We need a small six-axis robot arm for our catalogue. The buyers are small machine shops that load a lathe or mill from a pallet, and technical colleges that teach on the same arm. They want one that two people can lift into place, so 40 kg at most. Reach is 830 mm from shoulder axis to tool face, and payload is 6 kg. Allow for the load's centre sitting 50 mm in front of the tool face and 50 mm off its centre. No axis slower than 200°/s, and the base must swing at least 150° each way. Expect 300 arms a year.

It bolts to our 250 mm square pedestal with four M10 on a 180 mm square. The back may overhang. It often stands between two machines, so keep the shoulder under 320 mm wide. The front 250 mm of the arm has to go through a 170 mm round machine opening. Tool face to ISO 9409-1-31.5-4-M5. It runs from the cabinet we already have: 200 V servo drives, 1650 W of motors in total. Coolant mist and chips are normal, so IP54, and none of the arm's own motors, cables or hoses on the outside. Bring two 4 mm air lines, 24 V and six signal wires for the gripper up to the elbow at least.

When power is cut, nothing may sag. If the base axis runs away at full speed with full load, it has to be caught mechanically. Shops will change motors themselves, so they need a way to find an axis's zero again without measuring equipment.

---

**1. What the load asks of each axis**

The worst pose is the arm stretched level. The wrist's centre is then 735 mm from the shoulder (J2), and the load's centre up to √(145² + 50²) = 153 mm further, 888 mm in all. The payload gives 6 × 9.81 × 0.888 = 52 Nm at J2, and I estimate 65 Nm for the arm's own weight. The elbow (J3) sees 30 Nm from the payload and about 17 Nm from the forearm. For J4 and J5 the load sits at most √(145² + 50²) = 153 mm from the axis: 9.0 Nm, plus about 0.7 Nm for the wrist.

| Axis | Needs, Nm | Rated / peak, Nm | Use of rating | Speed |
|---|---|---|---|---|
| J1 | acceleration only | 72 / 178 | – | 370°/s |
| J2 | 117 | 172 / 255 | 68% | 240°/s |
| J3 | 47 | 52 / 107 | 90% | 297°/s |
| J4 | 9.7 | 18 / 54 | 54% | 370°/s |
| J5 | 9.7 | 16 / 37 | 61% | 356°/s |
| J6 | 2.9 | 5.4 / 17 | 55% | 588°/s |

The ratings are the lesser of motor and reducer. At J2 the motor decides: 600 W at 3000 rpm is 1.91 Nm, and × 120 × 0.75 gives 172 Nm. Motors of 400, 600, 400, 100, 100 and 50 W add up to the cabinet's 1650 W. All reducers are strain-wave gears, which are short, and a crossed roller bearing at each carries the tilt.

**2. Link lengths**

Upper arm 385, elbow offset 42, forearm 347, flange 95. Stretched, that is 385 + √(347² + 42²) + 95 = 829.5 mm. The offset lifts the roll axis above the elbow axis, so the J4 motor fits beneath the J4 cable passage.

**3. Where the motors go**

- **J2:** the motor is 128 mm long. Hung outside the cheek, whose face is 127 mm from the middle, it would reach 255 mm against an allowed 160. It therefore lies inside the upper arm's Ø146 drum, on the joint's axis.
- **J3:** a coaxial motor behind the reducer would reach 98 + 110 = 208 mm from the middle. It sits across the head of the column instead, with a 1:1 belt over 168 mm centres.
- **J5:** a coaxial motor would reach 142 mm, and the machine opening allows 85. It lies across the forearm, 120 mm behind the wrist, and is also belted.
- **J1 and J4:** the cables need the middle of the joint. Both reducers are hollow, and the motors stand beside them on belts. J1 gains another 50:80 there, 81.6:1 in all.
- **J6:** a 50 W motor is short enough to sit in line inside the wrist.

**4. A shoulder joint that fits its cheek**

A housed size 32 reducer has a Ø142 flange. In a Ø146 cheek that leaves 2 mm of metal. I use the bare gear set, Ø110, and build the housing around it:

- A turned adapter centres the motor and the gear's outer ring in the drum.
- A steel carrier clamps that ring and forms the journal of a 90 × 106 × 8 crossed roller bearing.
- A housing and a hub hold the outer side in the cheek.
- On the far side a 6820 bearing runs on a hollow stub, through which the cables pass.
- Two shims, ground to the measured gaps plus 0.03 mm, remove the end play.

At peak, 255 Nm at 50 mm radius is 5.1 kN, or 320 N of friction for each of the sixteen M5 screws. The hub's eight M8 screws carry more: 12.8 kN at 20 mm, or 1.6 kN each. Class 8.8, tightened to about 17 kN, gives 2.6 kN at a friction of 0.15.

**5. Catching a runaway base**

I estimate 222 J in the stretched, loaded arm with its motor and gearing at 370°/s. A rigid stop would turn that into a blow on the J1 bearing. Instead, a Ø16 steel dog in the shoulder meets the horn of a sliding steel block at ±170.5°. The block squeezes a polyurethane buffer of 12 × 16 × 165 mm. The estimate is 46 mm of travel at about 9 kN, which is 46 / 80 rad = 33° beyond first contact. If the motor still pushes at its drive's limit of 9.5 A, against 2.8 A rated, it gives 72 × 9.5 / 2.8 = 244 Nm. That adds 244 × 0.575 = 140 J over those 33°, so the buffer, its pocket and the tilt below must be worked out again.

The J1 bearing takes 580 Nm of tilt in motion. I estimate 350 Nm from J2 at its peak and 410 Nm from a run into the stop.

**6. Castings for 300 a year**

Base, shoulder, upper arm, elbow, forearm and wrist are sand cast in A356 with 5 mm general walls, then milled at the joints. Milling such hollow links from billet would cut away most of the metal, and they would need closing plates. The castings have 1° of draft and 2 mm of stock on machined faces. The shoulder's floor is 16 mm thick, because the whole arm's moment enters J1 there.

**7. Cables that twist, and can be changed**

The harness runs up the middle of J1, through hollow stubs at J2, J3 and J5, and through J4. Acetal tubes and liners keep it off the metal. It is three looms, joined behind the rear panel and in the elbow. The couplings, 12 × 8 mm across the flange, pass the Ø15 bore at J4, so the forearm comes off without pulling a contact. Air and tool signals end on top of the elbow.

**8. Keeping mist out and finding zero**

Lip seals close the driven sides of the joints, and sealed bearings the idle sides. Foam under covers and lids is squeezed by a third, from 1.5 to 1 mm or from 3 to 2 mm. Steel spacers at the screws set that squeeze and earth each cover. Every joint has a Ø3 reamed hole on either side of its seam, and a two-pin gauge in both is meant to set the axis to zero. The two holes lie 11 to 15 mm apart, and 34 mm at J6. The gauge is therefore a steel bar of 48 × 10 × 8 mm with a reamed hole for one Ø3 pin and a 3 mm slot for the other, which takes spacings from 10 to 35 mm. Its pins are loose and 30 mm long, since at J6 one hole lies 9 mm deeper than the other.

**How the pieces are made**

- Six links: A356, sand cast, milled, painted.
- Deck, stubs, driven pulleys, wrist adapter, nose sleeve, J5 cap: 6061, turned.
- J2 adapter, housing and hub, J5 input housing: 7075, turned.
- J2 carrier, lock ring, tool flange: C45, turned. Stop block: C45, milled.
- Covers: 6061, milled. Bezels: ABS, moulded.
- Lids, coupling plate and coupling bracket (5052), motor plates (S235), J2 shims (spring steel), gaskets (foam): laser cut; the bracket is then bent.
- Cable tubes and liners: acetal, turned. Stop buffers: polyurethane, milled.
- Encoder board, which shares out the encoder lines to the six motors: FR4.
- In the box, beside the arm: zero gauge (C45, milled and reamed) and J2 strap (S235, sawn and drilled); neither is in the model yet.
- Bought: motors with brakes and absolute encoders, reducers, bearings, seals, belts, motor pulleys, connectors, screws.

**Order of assembly**

1. Build the J1 drive under the deck, lower it into the base, and lay in buffers and block.
2. Screw on the shoulder through its saddle opening, feed the harness down through J1, and close the saddle.
3. Hang the upper arm in the fork. Fit the J2 motor from the far side and the gear set from the near side, fill with grease, and close with the stub.
4. Add elbow, J3 drive, J4 drive and forearm.
5. Add wrist, J5 drive, J6 drive and tool flange.
6. Join the looms, close lids and covers, and set the zeros.

For service, the J1 motor comes out at the rear panel, that of J4 at the elbow's rear lid, and those of J3 and J5 under their covers. Before the J3, J4 or J5 belt is slackened, the gripper must come off and the forearm rest on a prop. The J2 and J6 motors take longer: their shaft screws lie inside the greased gears, behind the hub at J2 and behind the tool flange at J6. The J2 motor takes its brake along, so the upper arm is first set upright and tied to the shoulder. A steel strap of 54 × 16 × 8 mm goes across the seam at the back, with one M6 × 16 screw in the drum and two in the cheek. It holds 117 Nm: at 73 mm radius that is 1.6 kN, and the nearer cheek screw takes 1.6 × 37 / 18 = 3.3 kN, or 164 MPa of shear, against about 370 MPa at yield for class 8.8.

**Check against the brief**

- Reach: met, 829.5 mm, rounded to 830.
- Payload of 6 kg at the given offset: met on rated torque, except that J3 is not yet shown. Its 90% rests on an estimated 17 Nm, so weigh the forearm and work out its moment. The motors' heat in the closed castings is to be tested.
- Speed: met by rating; the slowest axis is J2 at 240°/s. There its motor turns at 4800 rpm, above the 3000 rpm at which its torque is rated. There 600 W gives only 107 Nm against 117, so the level pose draws on short-time torque: the motor's mean load over a work cycle must be worked out, and full speed with full load tested.
- Base swing: met, ±170°.
- Mass: not yet shown. The links with their contents add up to an estimated 36.4 kg, which leaves 3.6 kg for the stops at J2 to J5, a stronger J1 buffer and any brakes added at J3 to J5, so weigh the first arm with them fitted.
- Pedestal: met, a foot of 210 × 214 mm with Ø11 holes on a 180 mm square. The rear box overhangs at the back.
- Shoulder width: met, 285 mm over the cover pads.
- Machine opening: met. The front 305 mm passes a 148 mm circle.
- Tool face, 200 V and 1650 W: met, with four M5 on a 31.5 mm circle and six 200 V motors of 1650 W together.
- IP54: to be tested.
- Nothing outside: met. The user's own gripper hoses run outside from the elbow and clip to the covers.
- Gripper supply: met, at the elbow, by two 4 mm air unions and eight poles for 24 V, 0 V and six signals.
- Holding without power: a brake on every motor; to be tested under load.
- Runaway stop: missed. With the motor still driving, the buffer must take 222 + 140 = 362 J, and it is sized for 222 J. It must first be worked out again, then tested with the motor still driving. The buffer's stiffness is a handbook value and needs a drop test, with the harness twisted to the full overtravel.
- Zeroing: missed. The gauge comes in the box and spans the holes of all six joints, but its bar can swivel on one pin. Both pins can then drop in at 0.2° off zero, which is 830 × 0.0035 = 2.9 mm at the tool. One link of each joint needs a second hole, and the gauge a third pin, to hold the bar square.
- 300 a year: the processes suit it.

One weak spot still needs a remedy. J2 to J6 have no mechanical stops, only the controller and brakes. J2 and J3 need buffered ones, sized for a runaway, and that need is missed: the energy, the buffers and the room for them have to be worked out, and they may cost some swing.

Another stays open. At J3, J4 and J5 the brake holds through a belt, so a broken belt lets the link drop. The manual has these belts changed every 4000 hours, an assumed figure as their life hasn't been tested, and keeps people out from under the arm. Before release these joints need a brake on the reducer's side of the belt, or a belt life that is worked out and tested.

J4 to J6 have no stops either, and a runaway at J4 or J5 can tear the harness. Both need a stop, and room for it has to be found. One weak spot I accept: encoders sit on the motors, so wind-up in the gears is not measured. The bottom of the upper arm's drum may hold a shrinkage void, so section the first casting there, and add a riser or chill if it does.

The arm modelled below still lacks the stops at J2 to J5 and the second zero holes, and its J1 buffer is the one for 222 J. We won't release it for sale until all of these are put right and tested, the J3, J4 and J5 belts have either a brake behind them or a proven life, and the J2 strap and the zero gauge have been tested on the first arm.

design.py (build123d, millimetres) builds the pieces and their assembly, and ends with product, the parts list, where each made piece names the folder of its shop programs. Its other words: bodies: what moves as one, the first standing still; joins: how the copies of a body hold; joints: a tree, each at 0 in the pose drawn; stops: copies that meet at the end of a range; couples: gears, screws, belts and cables; cables: drawn only; order: each copy with the way it comes from, and how far; show: about six seconds of the product at work; stands: false if it is held, hung or bolted down; mounted: what a wall, door or bench holds; yearly: how many are made in a year; spec: the ratings, loads, sizes and flows of such a product; drives: what moves each axis; tools: tool points with their payload. Part 1 of 5:

FILE: design.py
"""Six-axis industrial arm, 830 mm reach, 6 kg payload, with all drives and cables inside."""

import math
from collections import defaultdict, namedtuple
from functools import cache

from build123d import *


# ---------------------------------------------------------------- axes
SHOULDER_HEIGHT = 358
ARM_LENGTH = 385
ELBOW_OFFSET = 42
FOREARM_LENGTH = 347
FLANGE_REACH = 95

# ---------------------------------------------------------------- shop practice
DRAFT = 1.0
LEAN = math.tan(math.radians(DRAFT))
WALL = 5  # cast walls
STOCK = 2  # on cast faces that are machined
CORE_FILLET = 3  # inside the castings
BLEND = 8  # where two shapes of a casting meet outside
CORED = 3  # a cored hole's radius under its bore
LEAD_IN = 0.5
EDGE_BREAK = 0.4  # round the milled faces of the castings, where a hand meets them
FIT, MILLED_FIT = 0.03, 0.15  # off the diameter of a pilot: in a bored seat, and in one too large for the boring head
STUB_PLAY, MILLED_STUB_PLAY = 0.1, 0.3  # lets an idle stub line up with its reducer
BEARING_PRESS, BEARING_SLIP, BEARING_FLOAT, SEAL_PRESS, HUB_PRESS = 0.02, 0.02, 0.5, 0.2, 0.04
# Foam gaskets, free and clamped: thin on machined seats, thick on cast ones
Foam = namedtuple("Foam", "free set")
THIN, THICK = Foam(1.5, 1), Foam(3, 2)
# At every screw of a cover or lid, a knurled spacer is pressed into a reamed hole and clamped on bare metal.
# It earths the cover and sets the gasket's squeeze. By thread: its bore and outside; by thread and length: its screw's length
SPACER_BORE, SPACER_D, SPACER_KNURL = {3: 3.1, 4: 4.2}, {3: 4.5, 4: 6}, 0.08
SPACER_SCREWS = {(3, 3): 8, (3, 4): 10, (4, 3): 8, (4, 5): 12}
PITCH = {2.5: 0.45, 3: 0.5, 4: 0.7, 5: 0.8, 6: 1.0, 8: 1.25, 10: 1.0, 16: 1.5}
FINE = (10, 16)  # the threads of the air unions and the tool socket
CLEAR = {3: 3.4, 4: 4.5, 5: 5.5, 6: 6.6, 8: 9, 10: 11}
HEAD = {3: 5.5, 4: 7, 5: 8.5, 6: 10, 8: 13}
KEY = {3: 2.5, 4: 3, 5: 4, 6: 5, 8: 6}
WASHER = {3: (3.2, 7, 0.5), 4: (4.3, 9, 0.8)}
# Each joint has a reamed hole on either side of its seam. A two-pin gauge enters both at zero, and so masters the axis
ZERO_D, ZERO_DEPTH, ZERO_EDGE = 3, 3.5, 5
# While the J2 motor is out, a strap across the seam at the back ties the upper arm to the shoulder: its threads, and their places along x
STRAP_M, STRAP_DEPTH, STRAP_DRUM, STRAP_CHEEK = 6, 9, (65,), (84, 102)

# ---------------------------------------------------------------- base and deck
BASE_R, BASE_TOP = 105, 172
FOOT_HALF, FOOT_T, FOOT_CORNER = 105, 19, 8
FOOT_BOLTS, FOOT_DOWELS = 180, 194
FOOT_SIDE_HOLES, FOOT_SIDE_Z = 104, 9
BOX_HALF, BOX_BACK, BOX_BOTTOM, BOX_TOP = 65, 153, 10, 170
BOX_RIM, BOX_RIM_T = 14, 13
BASE_MOUTH, BASE_FLANGE_T = 182, 10
BASE_FLOOR, BASE_HATCH, BASE_HATCH_SEAT, BASE_HATCH_DEPTH = 12, 150, 180, 5.5
DECK_T = 12
DECK_SPIGOT, DECK_BOLTS, DECK_DOWEL = 5, 194, 5
DOWEL_PLAY = 0.1  # where a dowel's hole and its pilot come from two machines
DECK_PLAY = 0.1  # round the J1 reducer's flange, in a seat that is only turned
DECK_TOP = BASE_TOP + DECK_T
PLATEAU_D, PLATEAU_GAP = 195, 1  # the deck's middle stands up inside the shoulder's skirt
# The J1 stop: a steel dog in the shoulder meets the horn of a block, which slides between two greased polyurethane buffers in a pocket of the deck.
# The stretched, loaded arm at full speed brings 222 J with its motor and gearing. A buffer of 75 Shore D takes that in 46 mm at about 9 kN,
# squeezed by 27%; it fills its pocket only at 37%
STOP_R, STOP_POCKET, STOP_POCKET_DEPTH, STOP_PLAY = 80, 18, 16, 0.2
DOG_R, DOG_D, DOG_LENGTH, DOG_GROOVE, DOG_GROOVE_DEPTH = 75.5, 16, 30, 9, 6
STOP_FOOT, STOP_HORN, STOP_HORN_RISE = 70, (9, 8), 5.5
BUFFER_W, BUFFER_T, BUFFER_LENGTH, BUFFER_PRELOAD = 12, 16, 165, 0.3

# ---------------------------------------------------------------- shoulder
SKIRT_BOTTOM, SKIRT_TOP, SKIRT_FLARE = DECK_TOP + 1, 212, 21
CHEEK_R, CHEEK_IN, CHEEK_OUT, CHEEK_DROP = 73, 76.5, 127, 43
CHEEK_FOOT = 243
SADDLE_TOP, SADDLE_FLAT, SADDLE_ROUND, SADDLE_FILLET = 253, 70, 30, 12
LUG_W, LUG_H, LUG_OUT = 12, 16, 4
CHEEK_POCKET_R, CHEEK_WALL = 66, 7
SADDLE_HATCH, SADDLE_LID_D, SADDLE_SEAT, SADDLE_RIM_T = 110, 132, 245, 6
SKIRT_BORE, J1_WALL = 198, 14

# ---------------------------------------------------------------- upper arm
DRUM_R, DRUM_HALF = 73, 75
COLUMN_HALF, COLUMN_CORNER = 57, 5
FORK_R, FORK_IN, FORK_OUT, FORK_LENGTH = 55, 68, 109.5, 176
CROWN_Z, CROWN_RISE = 205, 68
FORK_POCKET_R = 47
DRUM_WALL_IN = 59

# ---------------------------------------------------------------- elbow
BLOCK_HALF, BLOCK_FRONT, BLOCK_BOTTOM, BLOCK_TOP, BLOCK_KNEE = 53, 102, 38, 88, 42
BLOCK_BACK, BLOCK_BACK_TOP = 70, 72
BLOCK_DRUM_R, BLOCK_BOSS_R, BLOCK_BOSS_HALF, BLOCK_EDGE = 60, 55, 66.5, 3
NECK_R, NECK_END, NECK_FLARE = 44.5, 136, 24
BLOCK_WALL_IN, BLOCK_HATCH, BLOCK_HATCH_Z, BLOCK_RIM_T = 55, (86, 84), 18, 10
# The tool's supply on top of the elbow: two air unions and a socket, in a pad
SUPPLY_X, SUPPLY_UNION_Y, SUPPLY_UNION_PITCH, SUPPLY_SOCKET_Y, SUPPLY_SINK, SUPPLY_T = -22, 10, 20, -16, 2.5, 12

# ---------------------------------------------------------------- forearm and wrist
FORE_R, FORE_OUT = 45, 54
FORE_END = FOREARM_LENGTH - NECK_END - 1
FORE_CORNER, FORE_PLATE, FORE_TAPER, FORE_TAPER_R = 199, 47, (143, 200), 66
JAW_IN, JAW_BOSS_IN, JAW_DEPTH = 40, 32.5, 73
FORE_POCKET_R, FORE_POCKET_LENGTH, FORE_POCKET_FLOOR, FORE_GASKET_R = 40.5, 135, 45, 27
FORE_WALL, BULKHEAD_T, BULKHEAD_HATCH, FORE_WALL_IN = 5, 7, 62, 199
WRIST_HALF, NOSE_D, COLLAR_END = 31, 78, 54
WRIST_WALL_IN, WRIST_MOUTH = 24, 56
SLEEVE_END, SLEEVE_BORE, SLEEVE_CHAMFER = 77, 72, 1.5
ADAPTER_T, ADAPTER_SPIGOT = 7, 2
STEP_D, STEP_START, STEP_END = 60, 78, 88
# Tool flange to ISO 9409-1-31.5-4-M5
TOOL_BOSS, TOOL_RECESS, TOOL_RECESS_DEPTH, TOOL_CIRCLE, TOOL_PIN = 40, 20, 4, 31.5, 5

# ---------------------------------------------------------------- covers
# Along a cover, u runs from the joint's axis toward the other round end.
Cover = namedtuple("Cover", "r length bezel_r panel_r rise screws pad_at pad_length")
COVER_T, COVER_SKIN, COVER_EDGE, COVER_SINK = 4, 2.5, 1, 2
PAD_W, PAD_RISE = 10, 1.5
BEZEL_GAP, BEZEL_LAND, BEZEL_WALL, BEZEL_FOOT, BEZEL_STEP = 0.3, 1.2, 2, 4, 1
SHOULDER_COVER = Cover(CHEEK_R, CHEEK_DROP, 60.5, 47, 9, ((-67.5, 0), (CHEEK_DROP + 67.5, 0), (27, 67), (27, -67)), 49, 34)
ELBOW_COVER = Cover(FORK_R, FORK_LENGTH, 47, 34, 6, ((-50.5, 0), (FORK_LENGTH + 49, 0), (74, 46), (74, -46)), 73, 34)
# The forearm cover's two front screws lie on the bolt circle of J5, and go into posts there
J5_BOLTS, J5_POST_ANGLE = 74, 60
J5_POST_SPOTS = tuple((J5_BOLTS / 2 * math.cos(math.radians(a)), J5_BOLTS / 2 * math.sin(math.radians(a))) for a in (J5_POST_ANGLE, -J5_POST_ANGLE))
FORE_COVER = Cover(FORE_R, 168, 37, 26, 6.5, (*J5_POST_SPOTS, (202, 0)), 146, 36)
COVER_BOSS_R = 4

# ---------------------------------------------------------------- cable clips and earth screws
# Each cushioned clip is smaller than its bundle, tightly packed, by CLIP_GRIP
CLIP_T, CLIP_GRIP, CLIP_BOSS_R = 1, 0.4, 4.5
Clip = namedtuple("Clip", "d x y z reach m", defaults=(4,))  # its bore and the bundle's middle in the link, and the screw's distance from that
BASE_CLIPS = {1: Clip(11.5, 60, 26, 30, 16), -1: Clip(13, -60, 26, 30, 16)}
SHOULDER_CLIP, DRUM_CLIP, ARM_CLIP = Clip(17.5, -106, 0, 280, 17), Clip(8.5, -56.5, 30.5, 0, 9.5), Clip(14, -95, 0, 295, 16)
ELBOW_CLIP, J4_CLIP, FORE_CLIP = Clip(14, -20, 53, 20, 16), Clip(9.5, 2, -42, 38, 10), Clip(9.5, -46, 146, -22, 10)
WRIST_CLIP = Clip(7.5, -1.5, 0, 17.5, 9, 3)  # on the J6 plug
# Every earth wire has a screw of its own
EARTH_BESIDE, EARTH_PITCH, EARTH_FACE_D, FORE_EARTH_Y, BASE_EARTH_AT = 26, 14, 10, 92, ((-77, -26), (-64, -50))
EARTH_D, LUG_T, LUG_BARREL, LUG_LENGTH, LUG_CRIMP = 2.5, 0.8, 4.5, 14, 8

# ---------------------------------------------------------------- drives
# Strain-wave units. z = 0 is the flange's face on the side of the circular spline, which points to +z.
# grams: of the bearing's outer ring, the flexspline, the circular spline and the wave generator.
Seal = namedtuple("Seal", "shaft d width")
Unit = namedtuple("Unit", "size teeth d t ring_d ring_t bolts count m ring_bolts ring_count recess bore shaft tail o_ring hole seal grams")
J1_UNIT = Unit(32, 50, 142, 25, 110, 23, 132, 12, 5, 100, 16, 4, 36, 45, 13, 84, 64, Seal(110, 120, 7), (1000, 700, 1250, 650))
J3_UNIT = Unit(20, 100, 90, 19, 70, 15, 84, 12, 3, 62, 16, 2.5, 0, 14, 18, 50, 44, Seal(70, 78, 5), (290, 290, 500, 200))
J4_UNIT = Unit(17, 80, 80, 18, 60, 14, 74, 12, 3, 54, 16, 2, 19, 25, 13, 42, 36, Seal(60, 82, 5), (215, 380, 290, 115))
J5_UNIT = Unit(17, 100, 80, 8, 60, 8.5, J5_BOLTS, 12, 3, 52, 12, 1.5, 0, 8, 15, 42, 36, Seal(60, 68, 4), (105, 85, 180, 90))
J6_UNIT = Unit(14, 50, 70, 7, 54, 12, 64, 8, 3, 47, 8, 2, 8, 14, 0, 36, 0, Seal(54, 62, 4), (65, 75, 200, 60))
J1_SPIGOT, J1_SHAFT_BOLTS = 80, 40.5  # the J1 unit is centred by a spigot on its circular spline, and has six threads in its shaft's end
J4_BOSS_D, J4_BOSS_T = 66, 10
# A diamond pin, pressed into the bare link, clocks each unit; its head slips into the circular spline, and leaves the centring to the pilot.
# The head sits on the link, and the spline's blind hole shuts it in. It is short, so that a link still goes in between its cheeks.
# By the head's diameter: the shank's diameter and length, the head's length and the width of its two lands
Pin = namedtuple("Pin", "shank length head land")
PINS, PIN_PRESS, PIN_FLANK, PIN_END_PLAY = {3: Pin(2, 5, 2.5, 0.6), 5: Pin(4, 8, 5, 1)}, 0.015, 30, 0.2
# The flat J5 unit has no bearings for its input. Its shaft runs in a housing on the belt's side and in a cap in the wrist
Bearing = namedtuple("Bearing", "name bore d width grams")
J5_REAR, J5_FRONT = Bearing("608-2RS", 8, 22, 7, 12), Bearing("688-2RS", 8, 16, 5, 4)
SMALL_PRESS, SHAFT_PRESS = 0.01, 0.008  # of these bearings in their housings, and on the shaft
INPUT_PILOT, INPUT_FLANGE_T, INPUT_LIP, INPUT_SHOULDER, INPUT_END_PLAY, INPUT_NOTCH = 36, 2, 1, 10, 0.2, 8
# J2 has a cup set, since a housed unit of its size is too large for the cheek. z = 0 is the circular spline's face on its adapter.
# grams: of the flexspline with its threaded clamp ring, the circular spline and the wave generator.
CupSet = namedtuple("CupSet", "size teeth d t pilot_d pilot_t length bolts count m recess boss_d boss_t boss_bore boss_bolts boss_count boss_m bore shaft o_ring grams")
J2_SET = CupSet(32, 120, 110, 17, 90, 3, 44, 100, 16, 5, 3, 52, 12, 26, 40, 8, 8, 14, 26, 84, (170, 470, 260))
# A turned adapter in the drum centres the circular spline on the motor, and seals the grease from it
MOUNT_D, MOUNT_WEB, MOUNT_HUB, J2_INPUT_SEAL, J2_GENERATOR_BACK = 118, 4, 86, Seal(14, 26, 6), 1.5
# A carrier on the circular spline runs in the housing under the hub that holds the flexspline; these and the J2 stub have one bolt circle
Flange = namedtuple("Flange", "d bolts count m")
J2_FLANGE, J2_PILOT, J2_BORE, J2_SEAL = Flange(126, 119, 12, 4), 4, 112, Seal(95, 103, 4)
CARRIER_D, CARRIER_T, CARRIER_BORE, CARRIER_STEP, CARRIER_SINK = 111, 9, 85, 2, 5.3
LOCK_T, LOCK_PITCH, LOCK_RELIEF, LOCK_NOTCH = 5.5, 1, (1.5, 0.7), (4, 1.2)  # relief and notch: width and depth
HOUSING_LIP, HOUSING_FLANGE_T = 1.5, 5
HUB_SEAT, HUB_FLANGE_T, HUB_THREAD, HUB_T, HUB_RECESS, GREASE_M, GREASE_R = 106, 5, 11.2, 8, 2, 6, 35
# Each J2 shim is ground from its blank to the gap measured at assembly, plus the nip. One clamps the roller bearing's outer ring, the other preloads the idle bearing
SHIM_BORE, SHIM_D, SHIM_BLANK, SHIM_T, SHIM_NIP = 100.2, 105.8, 1, 0.5, 0.03
FLANGE_THREAD = {3: 6.8, 4: 7.2, 5: 11.3}
O_CORD, O_GROOVE, O_GROOVE_DEPTH = 1.5, 2.1, 1.15
# AC servo motors, each with a holding brake. z = 0 is the flange's face, the shaft points to +z; socket: how far behind the face it lies.
Motor = namedtuple("Motor", "watts frame pilot pilot_t bolts count m flange shaft shaft_length stator brake encoder socket grams")
MOTOR_400 = Motor(400, 60, 50, 3, 70, 4, 5, 7, 14, 30, 68, 22, 20, 68, 1500)
MOTOR_600 = MOTOR_400._replace(watts=600, stator=86, socket=86, grams=1900)
MOTOR_100 = Motor(100, 40, 30, 2.5, 46, 2, 4, 5, 8, 20, 54, 26, 16, 54, 640)
MOTOR_50 = MOTOR_100._replace(watts=50, stator=42, socket=52, grams=530)
# One keyed plug takes a motor's power cable and its encoder cable, on either side of its screw
PLUG, PLUG_NOSE, PLUG_ENTRY, PLUG_GRIP, MOTOR_SOCKET = (22, 10, 12), (18, 7, 3), 7, 4, (24, 12, 12)
J6_PLUG_SCREW, J6_PLUG_TONGUE = 7, 4  # the J6 plug has its screw at one side, both cables in the middle, and a tongue for their clip
# Latched couplings part the harness below J1 and behind J4; they pass the J4 tube. Body, the flange's length, and how far socket and plug reach
COUPLING, COUPLING_FLANGE, COUPLING_IN, COUPLING_OUT, COUPLING_BARB, COUPLING_PLAY, COUPLING_PITCH = (10, 8), 12, 12, 16, 0.5, 0.2, 11
# Power, encoder and tool couplings are keyed apart, so that no plug enters another kind's socket. key: the notch lies at one corner, the other, or between
Coding = namedtuple("Coding", "name key contacts pitch volts amps")
CODINGS = {"P": Coding("Coupling", 1, 6, 3, 250, 10), "E": Coding("Encoder coupling", -1, 8, 2, 50, 3), "T": Coding("Tool coupling", 0, 8, 2, 50, 3)}
COUPLING_NOTCH = 1.5
POWER_D, LIGHT_D, SIGNAL_D, TOOL_D, AIR_D = 5.5, 4.5, 3.5, 4.5, 4
FLAT = 1  # depth of the flat on the shafts of the J2 and J6 motors
# Parallel keys to DIN 6885 A: width, length, and the keyway's depth in the shaft and in the hub. The 8 mm shafts take a 3 mm key, as on all 40-frame servos
Key = namedtuple("Key", "w length shaft hub")
# Timing belts of 3 mm pitch; 50 : 80 at J1, elsewhere 1 : 1. A key drives each pulley but the J1 reducer's, and two set screws hold it along its shaft
Stage = namedtuple("Stage", "teeth belt hub face m grub key")
BELT_PITCH, PITCH_LINE, GROOVE_D, GROOVE_DEPTH, BELT_BACK, PULLEY_RIM = 3, 0.38, 2, 1.2, 1.2, 2
LARGE, SMALL = Stage(50, 9, 6, 10, 3, 6, Key(5, 16, 3, 2.3)), Stage(36, 6, 5, 7, 2.5, 5, Key(3, 10, 1.8, 1.4))
J1_STAGE, J1_PULLEY_DISH, J1_PULLEY_WEB = LARGE._replace(teeth=80), (66, 9), 3.5  # the J1 pulley is bolted to its shaft's end
GRUB_ANGLES, MOTOR_KEYWAY = (0, 90), 4.5
PULLEY_GAP, PULLEY_CHEEK = 0.5, 0.7
J1_CENTRES, J3_CENTRES, J4_CENTRES, J5_CENTRES = 81, 168, ELBOW_OFFSET, 120
# Motor plates: u runs from the motor toward the reducer
PLATE_60, PLATE_60_T, PLATE_60_CUT, PLATE_60_SLOTS = (62, 86), 5, 16, (22, 74)
J1_SLOTS = (12, 74, 9)  # their spacing both ways, and how far their middle lies ahead of the motor
PLATE_40_T, J5_PLATE, J5_SLOTS = 4, (68, 46), (56, 28)
J4_PLATE, J4_SLOTS, J4_PLATE_FORK = (-22, 59, 60), (22, 50), 38
SLOT_TRAVEL = 3
J3_WINDOW, J5_WINDOW = (64, 64), (48, 43)  # for the motor; each is longer by its socket
J3_WEB = 88  # the web of the J3 motor ends with its window, and leaves no heavy place at the cheek's foot
# Hexagon posts, with a stud at one end and a thread in the other
Post = namedtuple("Post", "m across length stud thread")
J1_POST, J4_POST, J5_POST, PANEL_POST = Post(4, 7, 35, 7, 9), Post(3, 5.5, 20, 6, 7), Post(3, 5.5, 8, 14, 6), Post(3, 5.5, 45, 4, 7)
J1_SEAT, J2_SEAT, J3_SEAT, J4_SEAT, J5_SEAT = 175, 89, 79, 125, 38
J2_MOTOR_SEAT, J3_MOTOR_SEAT = DRUM_WALL_IN, 86
# Idle sides: thin sealed bearings on hollow stubs, whose bores are lined for the cables
Idler = namedtuple("Idler", "name bore d width shoulder hole flange count grams")
J2_IDLER = Idler("6820-2RS", 100, 125, 13, 119, 92, 6, 6, 310)
J3_IDLER = Idler("6812-2RS", 60, 78, 10, 73, 50, 5, 6, 105)
J5_IDLER = Idler("6810-2RS", 50, 65, 7, 61, 45, J5_UNIT.t, 6, 50)
# Their outer rings turn with the link, and sit in sprung steel tolerance rings: these take up a milled seat's scatter and stay tight in a warm casting.
# The room for a ring, its strip, and how far its waves are flattened
TOLERANCE_GAP, TOLERANCE_T, TOLERANCE_SQUEEZE = 1, 0.4, 0.2
J2_ROLLER = Bearing("crossed roller", 90, 106, 8, 135)
ROLLER_PRESS = 0.07  # the thin wall of the housing takes most of it, and stays tight when warm
LINER_T, LINER_RIM = 2, 1.5
# A barb keeps a cold liner in its stub: its height, land, lead-in and end play, and the break of the stub's edge that it catches on
BARB, BARB_LAND, BARB_LEAD, BARB_PLAY, BARB_EDGE = 0.4, 0.2, 0.8, 0.2, 0.1
J1_TUBE, J4_TUBE = (28, 25, 71), (18, 15, 69)  # outside, bore, length in the reducer
TUBE_PRESS, TUBE_RIM, TUBE_RIM_OUT, TUBE_HEAD = 0.1, 2, 1.5, 6
# Lids, rear panel and board; places on the panel are (x, z)
LID_T, PANEL_T = 2, 4
POWER_AT, POWER_FLANGE, POWER_HOLE, POWER_BOLTS = (-31, 97), (113, 43.4), (82, 35), (103, 32)  # heavy-duty rectangular connector, EN 175301-801, size 16B
SIGNAL_AT, SOCKET_FLANGE, SOCKET_HOLE, SOCKET_BOLTS = (13, 135), 33.3, 29, 27  # MIL-DTL-26482, shell 18; fitted from inside, so that it stays on the harness
UNION_D, UNIONS_AT, STUD_AT = 10, ((40.5, 124), (40.5, 145)), (-25, 32)
# The plate behind the power socket: its couplings, its posts and its width
BASE_COUPLINGS, PANEL_POSTS_AT, COUPLING_PLATE_W = tuple((-41, 64 + COUPLING_PITCH * k) for k in range(6)), ((-38, 50), (-38, 144)), 18
# The bracket in the elbow: its rear face, the (x, z) of its couplings and screws, its web's edges in x and z, and its leg's in z
BRACKET_Y, BRACKET_SCREWS, BRACKET_WEB, BRACKET_LEG = 14, ((37.5, 44), (37.5, 55)), (-1, 42, 30, 60), (36, 54)
ELBOW_COUPLINGS = {name: (28 - COUPLING_PITCH * k, z) for row, z in (("E6 E5", 38), ("T P6 P5", 52)) for k, name in enumerate(row.split())}
TOOL_SOCKET_M = 16  # of a socket to IEC 61076-2-101, M12
BOARD, BOARD_T, BOARD_R, BOARD_HOLES, BOARD_MIDDLE, STANDOFF = (52, 84), 1.6, 3, (43, 75), (24, 68), 12
ENCODER_PLUGS, INPUT_PLUG = tuple((14, 12 - 8 * k) for k in range(6)), (0, -37)
CELL_AT, CELL_SCREW, CELL_HOLE = (-16, 0), (6, 23.25), 2.6  # the cell's holder and its two screw holes


# ---------------------------------------------------------------- features
# A face is a plane whose z points out of the metal. kind: drill, ream, tap or tap through; head: a counterbore's diameter and depth.
Holes = namedtuple("Holes", "face spots d depth kind head", defaults=("drill", None))
Seat = namedtuple("Seat", "face d depth lead", defaults=(LEAD_IN,))
LOW = (Align.CENTER, Align.CENTER, Align.MIN)
HIGH = (Align.CENTER, Align.CENTER, Align.MAX)
FAR = 600


def face(origin, normal, u):
    return Plane(origin=origin, x_dir=u, z_dir=normal)


def flip(plane):
    return face(plane.origin, -plane.z_dir, plane.x_dir)


def polar(r, angle):
    return (r * math.cos(math.radians(angle)), r * math.sin(math.radians(angle)))


def circle_of(d, count, start=0):
    return tuple(polar(d / 2, start + 360 * k / count) for k in range(count))


def corners(w, h, u=0, v=0):
    return tuple((u + a * w / 2, v + b * h / 2) for a, b in ((1, 1), (-1, 1), (-1, -1), (1, -1)))


def rod(plane, r, start, end, at=((0, 0),), mode=Mode.ADD):
    """Cylinders along a plane's z."""
    with Locations(plane.offset(min(start, end))), Locations(*at):
        Cylinder(r, abs(end - start), align=LOW, mode=mode)


def block(xs, ys, zs, mode=Mode.ADD):
    with Locations((sum(xs) / 2, sum(ys) / 2, sum(zs) / 2)):
        Box(*(abs(b - a) for a, b in (xs, ys, zs)), mode=mode)


def prism(plane, sketch, start, end, mode=Mode.ADD):
    extrude(plane.offset(start) * sketch, end - start, dir=plane.z_dir, mode=mode)


def outline(points, radius=0):
    turning = sum(a[0] * b[1] - a[1] * b[0] for a, b in zip(points, [*points[1:], points[0]]))
    with BuildSketch() as sketch:
        Polygon(*(points if turning > 0 else points[::-1]), align=None)
        if radius:
            fillet(sketch.vertices(), radius)
    return sketch.sketch


def disc(d):
    with BuildSketch() as sketch:
        Circle(d / 2)
    return sketch.sketch


def oval(r, length):
    """Half circles about u = 0 and u = length, joined."""
    with BuildSketch() as sketch:
        with Locations((length / 2, 0)):
            SlotCenterToCenter(length, 2 * r)
    return sketch.sketch


def chamfered(profile):
    """A corner with a third number is broken by that much."""
    points = []
    for before, corner, after in zip(profile[-1:] + profile[:-1], profile, profile[1:] + profile[:1]):
        if len(corner) < 3 or not corner[2]:
            points.append(tuple(corner[:2]))
            continue
        for other in (before, after):
            share = corner[2] / math.dist(corner[:2], other[:2])
            points.append(tuple(c + (o - c) * share for c, o in zip(corner[:2], other)))
    return points


def spin(profile, plane=Plane.XY, mode=Mode.ADD):
    """Revolves (r, z) corners about a plane's z."""
    section = face(plane.origin, -plane.y_dir, plane.x_dir)
    revolve(section * outline(chamfered(profile)), Axis(plane.origin, plane.z_dir), mode=mode)


def slab(across, pull, low, high, lean=LEAN):
    """All between low and high along "across" at the parting; both faces lean in along the pull."""
    span = min(0.4 * (high - low) / abs(lean), 200) if lean else 200
    drop = span * lean
    section = [(low, 0), (low + drop, -span), (high - drop, -span), (high, 0), (high - drop, span), (low + drop, span)] if lean else corners(high - low, 2 * span, (low + high) / 2)
    with BuildPart() as part:
        prism(face((0, 0, 0), Vector(across).cross(Vector(pull)), across), outline(section), -FAR, FAR)
    return part.part


def faced(across, pull, low, high, stock):
    """Two machined faces, or with stock the drafted faces that the foundry leaves for them."""
    return slab(across, pull, low - stock, high + stock, LEAN if stock else 0)


def cove(plane, r, size, buried):
    """A blend round the foot of a cylinder that stands on a plane."""
    with BuildSketch(face(plane.origin, -plane.y_dir, plane.x_dir)) as section:
        with Locations((r - 1, -buried)):
            Rectangle(size + 1, size + buried, align=(Align.MIN, Align.MIN))
        with Locations((r + size, size)):
            Circle(size, mode=Mode.SUBTRACT)
    revolve(section.sketch, Axis(plane.origin, plane.z_dir))


def rim_of(body, plane):
    """The outer edge of a body's face in a plane."""
    return next(f for f in body.faces().filter_by(plane) if abs(plane.to_local_coords(f.center()).Z) < 0.01).outer_wire()


def countersinks(holes, depth):
    return [Seat(holes.face.shift_origin(holes.face.from_local_coords(spot)), holes.d, 2 * depth, depth) for spot in holes.spots]


def break_rims(part, *planes):
    for plane in planes:
        chamfer(rim_of(part, plane).edges(), EDGE_BREAK)


def drill_depth(holes):
    return holes.depth + (3 * PITCH[holes.d] if holes.kind == "tap" else 0)


def cut(*features):
    for f in features:
        if isinstance(f, Seat):
            r = f.d / 2
            mouth = [(r, -f.lead), (r + f.lead, 0)] if f.lead else []
            spin([(0, -f.depth), (r, -f.depth), *mouth, (r + f.lead, 1), (0, 1)], f.face, Mode.SUBTRACT)
            continue
        r = f.d / 2
        low = [(0, -drill_depth(f)), (r - PITCH[f.d] / 2, -drill_depth(f)), (r - PITCH[f.d] / 2, -f.depth)] if f.kind == "tap" else [(0, -f.depth)]
        top = [(r, -f.head[1]), (f.head[0] / 2, -f.head[1]), (f.head[0] / 2, 0)] if f.head else [(r, 0)]
        with BuildPart() as tool:
            spin([*low, (r, -f.depth), *top, (0, 0)])
        with Locations(f.face), Locations(*f.spots):
            add(tool.part, mode=Mode.SUBTRACT)


X, Y, Z = (1, 0, 0), (0, 1, 0), (0, 0, 1)
DOWN, FRONT = (0, 0, -1), (0, -1, 0)
SIDES = (1, -1)


def side(sign, x, z=0, u=DOWN):
    """A face that looks along +x or -x, about a joint's axis."""
    return face((sign * x, 0, z), (sign, 0, 0), u)


def along(y, z=0, sign=-1, u=DOWN):
    """A face that looks forward (or with sign 1 backward)."""
    return face((0, y, z), (0, sign, 0), u)


def zero_hole(origin, normal):
    """It is bored from a little outside the cast face."""
    return Holes(Plane(origin=origin, z_dir=normal).offset(1), ((0, 0),), ZERO_D, ZERO_DEPTH + 1, "ream")


def strap_threads(r, height, places):
    """Also begun a little outside the cast face; blind, so that no mist gets in."""
    return Holes(along(r + 1, height, 1, X), tuple((x, 0) for x in places), STRAP_M, STRAP_DEPTH + 1, "tap")


# Where each unit and motor stands, in the link that carries it
J1_AT = face((0, 0, J1_SEAT), Z, FRONT)
J2_AT = side(1, DRUM_HALF - J2_SET.recess)
J3_AT = flip(side(1, J3_SEAT, ARM_LENGTH))
J4_AT = along(-J4_SEAT, ELBOW_OFFSET)
J5_AT = flip(side(1, J5_SEAT, u=Y))
J6_AT = along(-(COLLAR_END + ADAPTER_T + J6_UNIT.t))
# the J1 motor hangs just inside the rear panel, where its belt is tensioned and the motor comes out
J1_MOTOR_AT = face((0, J1_CENTRES, BASE_TOP - DECK_SPIGOT - J1_POST.length - PLATE_60_T), Z, FRONT)
J2_MOTOR_AT = side(1, J2_MOTOR_SEAT)
J3_MOTOR_AT = side(1, J3_MOTOR_SEAT, ARM_LENGTH - J3_CENTRES, Z)
J4_MOTOR_AT = along(J4_UNIT.t + J4_BOSS_T + J4_POST.length + PLATE_40_T - J4_SEAT, u=Z)
J5_MOTOR_AT = face((J5_SEAT, J5_CENTRES, 0), X, FRONT)
J6_MOTOR_AT = along(ADAPTER_SPIGOT - COLLAR_END)


def flange_spots(unit, count=None):
    return circle_of(unit.bolts, count or unit.count, 0 if unit is J5_UNIT else 180 / unit.count)


def ring_spots(unit):
    return circle_of(unit.ring_bolts, unit.ring_count, 180 / unit.ring_count)


def dowel_spot(unit):
    """Midway between two screws."""
    return ((unit.bolts if unit is J2_SET else unit.ring_bolts) / 2, 0)


def motor_spots(motor):
    return circle_of(motor.bolts, motor.count, 45)


def ring_face(unit, outer):
    """Where a circular spline bears: on the floor of its pilot, or at J1 round the pilot."""
    return outer if unit is J1_UNIT else outer.offset(-unit.recess)


def output_seat(unit, outer, wall):
    """Pilot, passage, screw holes and pin hole where a link takes a circular spline; wall is the metal under the screws."""
    seat = ring_face(unit, outer)
    return [Seat(outer, J1_SPIGOT if unit is J1_UNIT else unit.ring_d, unit.recess), Seat(seat, unit.hole, wall + STOCK, 0),
            Holes(seat, ring_spots(unit), CLEAR[unit.m], wall + STOCK), Holes(seat, (dowel_spot(unit),), PINS[unit.m].shank, wall + STOCK, "ream")]


def rim_seat(unit, outer):
    """Takes the rim of a cable tube or cap, which the circular spline then shuts in."""
    return Seat(outer.offset(-unit.recess), unit.hole + 2 * TUBE_RIM_OUT + 0.4, TUBE_RIM, 0)


def flange_threads(unit, floor, count=None):
    """Blind, so that nothing leaks past the lip seal."""
    return Holes(floor, flange_spots(unit, count), unit.m, FLANGE_THREAD[unit.m], "tap")


def head_seat(unit, outer, wall):
    """The inner face of that wall, spot-faced for the screw heads."""
    return Seat(flip(ring_face(unit, outer).offset(-wall - STOCK)), unit.ring_bolts + HEAD[unit.m] + 1.5, STOCK, 0)


def cheek_seat(unit, floor, above, wall, idler=None):
    """Pilot, bore and threads where a cheek takes a reducer and its seal, or an idler's stub."""
    bore = max(unit.seal.d, idler.d + 1) if idler else unit.seal.d
    threads = flange_threads(unit, floor, idler and idler.count)
    return [Seat(floor.offset(above), unit.d, above, 0.3), Seat(floor, bore, wall, 0 if idler else 0.3),
            threads._replace(depth=wall, kind="tap through") if unit is J5_UNIT else threads]


def bearing_seat(idler, outer, wall):
    return [Seat(outer, idler.d + 2 * TOLERANCE_GAP, idler.width), Seat(outer.offset(-idler.width), idler.shoulder, wall - idler.width + 0.5, 0)]


def cover_threads(cover, plane):
    return Holes(plane, tuple(spot for spot in cover.screws if spot not in J5_POST_SPOTS), 3, 7, "tap")


# ---------------------------------------------------------------- outer bodies of the castings
@cache
def base_body(stock=0):
    """Parted at x = 0."""
    spread = FOOT_HALF * LEAN
    with BuildPart() as foot:
        prism(Plane.XY, outline(corners(2 * FOOT_HALF, 2 * FOOT_HALF + 4 * spread)), -10, 2 * FOOT_T)
        add(slab(Y, X, -FOOT_HALF - spread, FOOT_HALF + spread), mode=Mode.INTERSECT)
        fillet([e for e in foot.edges().filter_by(Axis.Z) if abs(e.center().X) > 1], FOOT_CORNER)
        plan = foot.part
        add(slab(Z, X, -FAR, FOOT_T + spread / 2), mode=Mode.INTERSECT)
        cove(Plane.XY.offset(FOOT_T - spread / 2), BASE_R - 0.2, BLEND, 2)
        add(plan, mode=Mode.INTERSECT)
    with BuildPart() as box:
        block((-BOX_HALF, BOX_HALF), (0, BOX_BACK + 10), (0, BASE_TOP))
        add(slab(Z, X, BOX_BOTTOM, BOX_TOP + 1), mode=Mode.INTERSECT)
        add(faced(Y, X, -FAR, BOX_BACK, stock * 1.5), mode=Mode.INTERSECT)
    with BuildPart() as body:
        rod(Plane.XY, BASE_R, 1, BASE_TOP + 10)
        add(foot.part)
        add(box.part)
        add(faced(Z, X, 0, BASE_TOP, stock * 1.8), mode=Mode.INTERSECT)
    return body.part


def skirt(inset, bottom):
    """The shoulder's round skirt, which flares as a cone into the cheeks."""
    top = SHOULDER_HEIGHT + CHEEK_R + 5
    r, knee = BASE_R - inset, SKIRT_TOP + inset / 5
    return [(0, bottom), (r, bottom), (r, knee), (r + (top - knee) * math.tan(math.radians(SKIRT_FLARE)), top), (0, top)]


def fork_gap(inset):
    """The room between the shoulder's cheeks, over the saddle; with an inset it takes in the wall."""
    top, edge, low = SADDLE_TOP - inset, SADDLE_FLAT - inset / 2, SKIRT_TOP - 10 - inset * 1.4
    with BuildSketch() as hump:
        Polygon((0, top), (edge, top - edge * LEAN * 1.5), (BASE_R + 4, low), (BASE_R + 30, low - 30), (BASE_R + 30, FAR), (0, FAR), align=None)
        fillet(hump.vertices().sort_by_distance((edge, top, 0))[0], SADDLE_ROUND - inset)
    with BuildPart() as gap:
        prism(Plane.YZ, hump.sketch, -100, 100)
        add(slab(X, Y, -CHEEK_IN - inset, CHEEK_IN + inset, -LEAN), mode=Mode.INTERSECT)
        floor = [e for e in gap.edges() if min(abs(v.X) for v in e.vertices()) > CHEEK_IN - 1 and e.center().Z < top + 1 and abs(e.position_at(0).X - e.position_at(1).X) < 5]
        fillet(floor, SADDLE_FILLET + inset)
        mirror(about=Plane.XZ)
    return gap.part


@cache
def shoulder_body(stock=0):
    """Parted at y = 0."""
    with BuildSketch() as view:
        with BuildLine():
            Polyline((0, SKIRT_BOTTOM - 10), (BASE_R + 5, SKIRT_BOTTOM - 10), (BASE_R + 5, SKIRT_TOP - 5))
            RadiusArc((BASE_R + 5, SKIRT_TOP - 5), (CHEEK_R, CHEEK_FOOT + 25), 75)
            Line((CHEEK_R, CHEEK_FOOT + 25), (CHEEK_R, SHOULDER_HEIGHT))
            CenterArc((0, SHOULDER_HEIGHT), CHEEK_R, 0, 90)
            mirror(about=Plane.YZ)
        make_face()
    with BuildPart() as body:
        spin(skirt(0, SKIRT_BOTTOM - 8), face((0, 0, 0), Z, Y))
        prism(Plane.YZ, view.sketch, -FAR, FAR, Mode.INTERSECT)
        prism(side(1, 0, SHOULDER_HEIGHT), oval(CHEEK_R, CHEEK_DROP), -CHEEK_OUT - 10, CHEEK_OUT + 10)
        add(fork_gap(0), mode=Mode.SUBTRACT)
        # zero lug
        extrude(along(5 - BASE_R, SKIRT_BOTTOM + LUG_H - LUG_W / 2) * oval(LUG_W / 2 + 0.5, LUG_H + 5), LUG_OUT + 5, taper=5)
        add(faced(X, Y, -CHEEK_OUT, CHEEK_OUT, stock * 1.6), mode=Mode.INTERSECT)
        add(faced(Z, Y, SKIRT_BOTTOM, FAR, stock * 1.8), mode=Mode.INTERSECT)
    return body.part


def column(inset):
    with BuildPart() as part:
        block((-FAR, FAR), (inset - FORK_R, FORK_R - inset), (0, ARM_LENGTH - FORK_LENGTH))
        add(slab(X, Y, inset - COLUMN_HALF, COLUMN_HALF - inset), mode=Mode.INTERSECT)
        fillet([e for e in part.edges().filter_by(Axis.Z) if abs(e.center().Y) > 1], COLUMN_CORNER)
    return part.part


def elbow_gap(inset):
    """The room between the upper arm's cheeks, over the column's crown."""
    with BuildSketch() as view:
        with Locations((0, CROWN_Z)):
            Rectangle(4 * FORK_R, 2 * FORK_LENGTH, align=(Align.CENTER, Align.MIN))
            Ellipse(FORK_R + 1 - inset, CROWN_RISE - inset, mode=Mode.SUBTRACT)
    with BuildPart() as gap:
        prism(Plane.YZ, view.sketch, -100, 100)
        add(slab(X, Y, -FORK_IN - min(inset, WALL), FORK_IN + min(inset, WALL), -LEAN), mode=Mode.INTERSECT)
    return gap.part


@cache
def arm_body(stock=0):
    """About J2, parted at y = 0."""
    with BuildPart() as fork:
        prism(side(1, 0, ARM_LENGTH), oval(FORK_R, FORK_LENGTH), -FORK_OUT - 10, FORK_OUT + 10)
        add(faced(X, Y, -FORK_OUT, FORK_OUT, stock * 1.5), mode=Mode.INTERSECT)
        add(elbow_gap(0), mode=Mode.SUBTRACT)
    with BuildPart() as body:
        rod(side(1, 0), DRUM_R, -DRUM_HALF - 10, DRUM_HALF + 10)
        add(faced(X, Y, -DRUM_HALF, DRUM_HALF, stock * 1.6), mode=Mode.INTERSECT)
        add(column(0))
        fillet([e for e in body.edges(Select.NEW)], BLEND)
        add(fork.part)
        # under each cheek a blend, which runs out before the column's corners
        r = FORK_R - COLUMN_CORNER - BLEND - 1
        for s in SIDES:
            cove(side(s, COLUMN_HALF - FORK_R * LEAN, ARM_LENGTH - FORK_LENGTH - FORK_R + r + 0.2), r, BLEND, 2)
    return body.part


def block_view(inset, back):
    with BuildSketch() as view:
        Polygon((inset - BLOCK_FRONT, inset - BLOCK_BOTTOM), (back, inset - BLOCK_BOTTOM),
                (back, BLOCK_BACK_TOP - inset - (back - BLOCK_BACK) * (BLOCK_TOP - BLOCK_BACK_TOP) / (BLOCK_BACK - BLOCK_KNEE)),
                (BLOCK_KNEE, BLOCK_TOP - inset), (inset - BLOCK_FRONT, BLOCK_TOP - inset), align=None)
        fillet(view.vertices().sort_by_distance((BLOCK_KNEE, BLOCK_TOP, 0))[0], 20)
        fillet(view.vertices().sort_by_distance((-BLOCK_FRONT, -BLOCK_BOTTOM, 0))[0], BLOCK_EDGE + 2)
        Circle(BLOCK_DRUM_R - inset)
    return view.sketch


@cache
def elbow_body(stock=0):
    """About J3, parted at x = 0."""
    with BuildSketch(face((0, 0, ELBOW_OFFSET), Z, X)) as bell:
        with BuildLine():
            Polyline((NECK_R + NECK_FLARE, 2 - BLOCK_FRONT), (0, 2 - BLOCK_FRONT), (0, -NECK_END - 10), (NECK_R, -NECK_END - 10), (NECK_R, 3 - BLOCK_FRONT - NECK_FLARE))
            RadiusArc((NECK_R, 3 - BLOCK_FRONT - NECK_FLARE), (NECK_R + NECK_FLARE, 2 - BLOCK_FRONT), NECK_FLARE + 1)
        make_face()
    with BuildPart() as neck:
        revolve(bell.sketch, Axis((0, 0, ELBOW_OFFSET), Y))
        block((-BLOCK_HALF, BLOCK_HALF), (-FAR, 0), (-FAR, FAR), Mode.INTERSECT)
        add(slab(Z, X, -FAR, BLOCK_TOP), mode=Mode.INTERSECT)
    with BuildPart() as body:
        extrude(Plane.YZ * block_view(0, BLOCK_BACK + 6), BLOCK_HALF, taper=DRAFT)
        fillet(body.edges().group_by(Axis.X)[-1], BLOCK_EDGE)
        spin([(0, 0), (BLOCK_DRUM_R - 1.5, 0), (BLOCK_DRUM_R - 1.5, BLOCK_HALF - 1), (BLOCK_BOSS_R + 0.3, BLOCK_HALF + 4),
              (BLOCK_BOSS_R, BLOCK_BOSS_HALF + stock), (0, BLOCK_BOSS_HALF + stock)], side(1, 0))
        mirror(about=Plane.YZ)
        add(neck.part)
        # pad for the zero hole of J4, level with the top
        extrude(Plane.XY.offset(BLOCK_TOP) * outline(corners(2 * ZERO_EDGE, NECK_END - BLOCK_FRONT, 0, -(NECK_END + BLOCK_FRONT) / 2 - 5)), -4, taper=-30)
        add(faced(Y, X, -NECK_END, BLOCK_BACK, stock * 1.4), mode=Mode.INTERSECT)
    return body.part


def fore_view():
    """The forearm's side, and its covers' outline."""
    with BuildSketch() as view:
        with BuildLine():
            CenterArc((0, 0), FORE_R, 90, 180)
            Line((0, -FORE_R), (FORE_CORNER, -FORE_R))
            ThreePointArc((FORE_CORNER, -FORE_R), (FORE_END - 0.5, 0), (FORE_CORNER, FORE_R))
            Line((FORE_CORNER, FORE_R), (0, FORE_R))
        make_face()
        fillet(view.vertices().group_by(Axis.X)[-1], 4)
    return view.sketch


def fore_taper(inset):
    """The cone that takes the forearm's box into its round neck."""
    start, end = FORE_TAPER
    return [(0, start - 12), (FORE_TAPER_R - inset + 12 * (FORE_TAPER_R - NECK_R) / (end - start), start - 12), (NECK_R - inset, end), (NECK_R - inset, FORE_END + 10), (0, FORE_END + 10)]


def jaw_gap(half):
    with BuildPart() as gap:
        add(slab(X, Z, -half, half, -LEAN))
        add(slab(Y, Z, -FAR, JAW_DEPTH, -LEAN), mode=Mode.INTERSECT)
    return gap.part


@cache
def fore_body(stock=0):
    """About the wrist centre, parted at z = 0."""
    with BuildPart() as trunk:
        spin(fore_taper(0), along(0, sign=1, u=X))
        prism(Plane.YZ, outline([(FORE_TAPER[0], -22), (FORE_END - 5, -22), (FORE_END - 4, 0), (FORE_END - 5, 22), (FORE_TAPER[0], 22)]), -FORE_OUT, FORE_OUT)
        block((-FORE_PLATE - 3, FORE_PLATE + 3), (-FAR, FAR), (-FORE_R, FORE_R), Mode.INTERSECT)
    with BuildPart() as scoop:
        add(slab(X, Z, -FORE_PLATE, FORE_PLATE, -LEAN))
        block((-FAR, FAR), (-FAR * 2, FORE_TAPER[0] - 5), (-FAR, FAR), Mode.SUBTRACT)
    with BuildPart() as jaws:
        add(jaw_gap(JAW_IN))
        rod(side(1, 0), FORE_R - 0.5, -FAR, FAR, mode=Mode.SUBTRACT)
        add(jaw_gap(JAW_BOSS_IN))
    with BuildPart() as body:
        prism(Plane.YZ, fore_view(), -FORE_OUT - 10, FORE_OUT + 10)
        add(scoop.part, mode=Mode.SUBTRACT)
        add(trunk.part)
        add(jaws.part, mode=Mode.SUBTRACT)
        add(faced(X, Z, -FORE_OUT, FORE_OUT, stock * 1.4), mode=Mode.INTERSECT)
        add(faced(Y, Z, -FAR, FORE_END, stock * 1.4), mode=Mode.INTERSECT)
    return body.part


@cache
def wrist_body(stock=0):
    """About the wrist centre, parted at z = 0."""
    with BuildPart() as collar:
        rod(along(0), NOSE_D / 2, 0, COLLAR_END + 10)
        add(faced(Y, Z, -COLLAR_END, FAR, stock * 1.3), mode=Mode.INTERSECT)
        add(slab(Y, Z, -FAR, -FORE_R / 3), mode=Mode.INTERSECT)
    with BuildPart() as body:
        rod(side(1, 0), FORE_R, -WRIST_HALF - 10, WRIST_HALF + 10)
        add(faced(X, Z, -WRIST_HALF, WRIST_HALF, stock * 1.3), mode=Mode.INTERSECT)
        add(collar.part)
    return body.part


# ---------------------------------------------------------------- covers, their bezels and gaskets
def cover_outline(cover):
    return fore_view() if cover is FORE_COVER else oval(cover.r, cover.length)


def pad_outline(cover):
    return Pos(cover.pad_at, (PAD_W - cover.pad_length) / 2) * Rot(0, 0, 90) * oval(PAD_W / 2, cover.pad_length - PAD_W)


def cover_holes(cover):
    plugs = tuple((cover.pad_at, s * (cover.pad_length - PAD_W) / 2) for s in SIDES)
    return [Holes(Plane.XY.offset(COVER_T), cover.screws, SPACER_D[3], COVER_T, "ream", (6.5, COVER_SINK)),
            Holes(Plane.XY.offset(COVER_T + cover.rise + PAD_RISE), plugs, 3, COVER_SKIN + PAD_RISE, "tap through")]


@cache
def make_cover(cover):
    """A flange with a raised, hollow panel; the pad has two plugged threads for a user's hose clip."""
    top = COVER_T + cover.rise
    with BuildPart() as part:
        extrude(cover_outline(cover), COVER_T)
        chamfer(part.edges().group_by(Axis.Z)[-1], COVER_EDGE)
        prism(Plane.XY, oval(cover.panel_r, cover.length), COVER_T, top)
        prism(Plane.XY, pad_outline(cover), top, top + PAD_RISE)
        prism(Plane.XY, oval(cover.panel_r - COVER_SKIN, cover.length), 0, top - COVER_SKIN, Mode.SUBTRACT)
        cut(*cover_holes(cover))
    return part.part


def round_oval(cover, section):
    """Runs an (r, z) section round both ends and along both sides of a cover."""
    with BuildPart() as part:
        start = face((0, 0, 0), X, Y) * outline(section)
        extrude(start, cover.length, dir=X)
        revolve(start, Axis.Z, 180)
        add(Pos(cover.length, 0) * Rot(0, 0, 180) * part.part)
    return part.part


def bezel_section(cover):
    inner, top = cover.panel_r + BEZEL_GAP, cover.rise - BEZEL_STEP
    return [(cover.bezel_r - BEZEL_FOOT, 0), (cover.bezel_r, 0), (cover.bezel_r, BEZEL_LAND), (inner + 0.6, top), (inner + 0.1, top), (inner, top - BEZEL_WALL)]


def bezel_notches(cover):
    with BuildPart() as part:
        with Locations(*cover.screws):
            Cone(3.3, 3.6, cover.rise, align=LOW)
    return part.part


@cache
def make_bezel(cover):
    with BuildPart() as part:
        add(round_oval(cover, bezel_section(cover)))
        add(bezel_notches(cover), mode=Mode.SUBTRACT)
    return part.part

def pocket_mouth(cover, r, length, boss=COVER_BOSS_R):
    """The opening under a cover, with the bosses of its screws."""
    with BuildSketch() as mouth:
        add(oval(r, length))
        with Locations(*cover.screws):
            Circle(boss, mode=Mode.SUBTRACT)
    return mouth.sketch


SHOULDER_POCKET = (SHOULDER_COVER, CHEEK_POCKET_R, CHEEK_DROP)
ELBOW_POCKET = (ELBOW_COVER, FORK_POCKET_R, FORK_LENGTH)
FORE_POCKET = (FORE_COVER, FORE_GASKET_R, FORE_POCKET_LENGTH)

# ---------------------------------------------------------------- lids and rear panel
# face: where it lies; size and opening: a diameter or two sides
Lid = namedtuple("Lid", "face size opening screws m t foam thread")
PANEL_Z, PANEL_H = (BOX_BOTTOM + BOX_TOP) / 2, BOX_TOP - BOX_BOTTOM
FLOOR_LID = Lid(face((0, 0, BASE_HATCH_DEPTH), DOWN, X), BASE_HATCH_SEAT - 2, BASE_HATCH, circle_of((BASE_HATCH + BASE_HATCH_SEAT) / 2, 6), 4, LID_T, THIN, 6.2)
PANEL = Lid(along(BOX_BACK, PANEL_Z, 1, Z), (PANEL_H - 2, 2 * BOX_HALF - 2), (PANEL_H - 2 * BOX_RIM, 2 * (BOX_HALF - BOX_RIM)),
            corners(PANEL_H - BOX_RIM - 6, 2 * BOX_HALF - BOX_RIM - 1) + circle_of(2 * BOX_HALF - BOX_RIM - 1, 2, 90), 4, PANEL_T, THIN, 8.2)
SADDLE_LID = Lid(Plane.XY.offset(SADDLE_SEAT), SADDLE_LID_D - 2, SADDLE_HATCH, circle_of((SADDLE_HATCH + SADDLE_LID_D) / 2 - 1, 4, 45), 3, LID_T, THICK, 7)
ELBOW_LID = Lid(along(BLOCK_BACK, BLOCK_HATCH_Z, 1, Z), (BLOCK_HATCH[0] + 16, 2 * BLOCK_HALF - 4), BLOCK_HATCH, corners(BLOCK_HATCH[0] - 6, BLOCK_HATCH[1] + 9), 3, LID_T, THIN, 6)
JAW_LID = Lid(along(JAW_DEPTH + 0.8), (BULKHEAD_HATCH + 12, BULKHEAD_HATCH + 12), BULKHEAD_HATCH, corners(60, 52), 3, LID_T, THICK, 7)
LID_BOSS, LID_BOSS_R = 11.5, 6  # metal behind and round a lid's blind threads


def shape_of(size, radius=5):
    return outline(corners(*size), radius) if isinstance(size, tuple) else disc(size)


def lid_threads(lid):
    return Holes(lid.face, lid.screws, lid.m, lid.thread, "tap")


def clip_thread(clip, out, aside):
    """In the top of a clip's boss; the screw's head looks "out", and lies "aside" of the bundle."""
    middle = face((clip.x, clip.y, clip.z), out, aside)
    return Holes(middle.offset(-clip.d / 2 - CLIP_T), ((clip.reach, 0),), clip.m, 8, "tap")


EARTH_PAIR = tuple((-EARTH_BESIDE, s * EARTH_PITCH / 2) for s in SIDES)


def earth_threads(beside, spots, d=EARTH_FACE_D):
    """Level with a clip's boss; spot-faced, and masked for painting."""
    return Holes(beside.face.offset(STOCK), tuple(spots), 4, 8 + STOCK, "tap", (d, STOCK))


def boss(thread, depth, reach=0):
    """Metal round each thread, left standing in a core; it may reach along u to a wall."""
    for spot in thread.spots:
        plane = thread.face.shift_origin(thread.face.from_local_coords(spot))
        prism(plane, Pos(min(reach, 0), 0) * oval(CLIP_BOSS_R, abs(reach)) if reach else disc(2 * CLIP_BOSS_R), -depth, 0, Mode.SUBTRACT)


# ---------------------------------------------------------------- base
BASE_UPPER, BASE_LOWER = Plane.XY.offset(BASE_TOP), face((0, 0, 0), DOWN, X)
DECK_SCREWS, DECK_PIN = circle_of(DECK_BOLTS, 6), circle_of(DECK_BOLTS, 1, -30)
BASE_TOP_CUTS = [Seat(BASE_UPPER, BASE_MOUTH, BASE_FLANGE_T + 14), Holes(BASE_UPPER, DECK_SCREWS, 6, 13, "tap"), Holes(BASE_UPPER, DECK_PIN, DECK_DOWEL, 8, "ream")]
BASE_BOTTOM_CUTS = [Seat(BASE_LOWER, BASE_HATCH_SEAT, BASE_HATCH_DEPTH), lid_threads(FLOOR_LID),
                    Holes(BASE_LOWER, corners(FOOT_BOLTS, FOOT_BOLTS), CLEAR[10], FOOT_T + 1), Holes(BASE_LOWER, circle_of(FOOT_DOWELS, 2, 90), 6, 7, "ream")]
BASE_BACK_CUTS = [lid_threads(PANEL)]
BASE_CLIP_THREADS = {s: clip_thread(spec, Z, (s, 0, 0)) for s, spec in BASE_CLIPS.items()}
BASE_EARTH = earth_threads(BASE_CLIP_THREADS[-1], ((BASE_CLIPS[-1].x - x, BASE_CLIPS[-1].y - y) for x, y in BASE_EARTH_AT), 13)
BASE_SIDE_CUTS = [Holes(side(s, FOOT_HALF, FOOT_SIDE_Z, Y), circle_of(FOOT_SIDE_HOLES, 2), 5, 8, "tap") for s in SIDES]
# Countersinks break the mouths of the foot's holes; those of the bolts start a little above the drafted face
FOOT_BOLT_TOPS = BASE_BOTTOM_CUTS[2]._replace(face=Plane.XY.offset(FOOT_T + 1), depth=FOOT_T + 6)
BASE_SINKS = [(FOOT_BOLT_TOPS, 2), *((holes, 0.5) for holes in BASE_SIDE_CUTS)]


@cache
def base_room():
    ceiling = BASE_TOP - BASE_FLANGE_T
    with BuildPart() as room:
        spin([(0, BASE_FLOOR), (BASE_R - WALL, BASE_FLOOR, 2), (BASE_R - WALL, ceiling), (0, ceiling)])
        prism(PANEL.face, outline(corners(PANEL_H - 2 * WALL - 1, 2 * (BOX_HALF - WALL)), 2), -BOX_BACK + BASE_R / 2, -BOX_RIM_T)
        prism(PANEL.face, shape_of(PANEL.opening), -BOX_RIM_T, 10)
        rod(BASE_UPPER, BASE_MOUTH / 2 - CORED, -BASE_FLANGE_T, 10)
        rod(BASE_UPPER, 7.5, -24, -1, circle_of(DECK_BOLTS + 2, 6) + circle_of(DECK_BOLTS + 2, 1, -30), Mode.SUBTRACT)
        # bosses of the floor lid's threads, the clips and the earth screws
        rod(FLOOR_LID.face, LID_BOSS_R, -LID_BOSS, 0, FLOOR_LID.screws, Mode.SUBTRACT)
        for thread in (*BASE_CLIP_THREADS.values(), BASE_EARTH):
            boss(thread, 14)
        rod(Plane.XY, BASE_HATCH / 2, -10, BASE_FLOOR)
        rod(Plane.XY, BASE_HATCH_SEAT / 2 - CORED, -10, BASE_HATCH_DEPTH - STOCK)
    return room.part


@cache
def make_base():
    with BuildPart() as part:
        add(base_body())
        break_rims(part, BASE_UPPER, BASE_LOWER, PANEL.face)
        add(base_room(), mode=Mode.SUBTRACT)
        cut(*BASE_TOP_CUTS, *BASE_BOTTOM_CUTS, *BASE_BACK_CUTS, *BASE_SIDE_CUTS, *BASE_CLIP_THREADS.values(), BASE_EARTH)
        for sink in BASE_SINKS:
            cut(*countersinks(*sink))
    return part.part


# ---------------------------------------------------------------- deck: the orange band, which carries the J1 drive
J1_HUB = J1_SEAT + J1_UNIT.ring_t
PLATEAU_TOP = J1_HUB - PLATEAU_GAP
DECK_UPPER, DECK_LOWER = Plane.XY.offset(PLATEAU_TOP), face((0, 0, BASE_TOP - DECK_SPIGOT), DOWN, Y)
DECK_PROFILE = [(J1_UNIT.seal.d / 2, J1_SEAT, 0.3), ((J1_UNIT.d + DECK_PLAY) / 2, J1_SEAT), ((J1_UNIT.d + DECK_PLAY) / 2, BASE_TOP - DECK_SPIGOT, LEAD_IN),
                ((BASE_MOUTH - MILLED_FIT) / 2, BASE_TOP - DECK_SPIGOT, LEAD_IN), ((BASE_MOUTH - MILLED_FIT) / 2, BASE_TOP), (BASE_R, BASE_TOP, 0.3),
                (BASE_R, DECK_TOP, LEAD_IN), (PLATEAU_D / 2, DECK_TOP), (PLATEAU_D / 2, PLATEAU_TOP, LEAD_IN), (J1_UNIT.seal.d / 2, PLATEAU_TOP, LEAD_IN)]
DECK_SINK = PLATEAU_TOP - DECK_TOP + 6.5
DECK_SCREW_HOLES = Holes(DECK_UPPER, DECK_SCREWS, CLEAR[6], PLATEAU_TOP - BASE_TOP, head=(11, DECK_SINK))
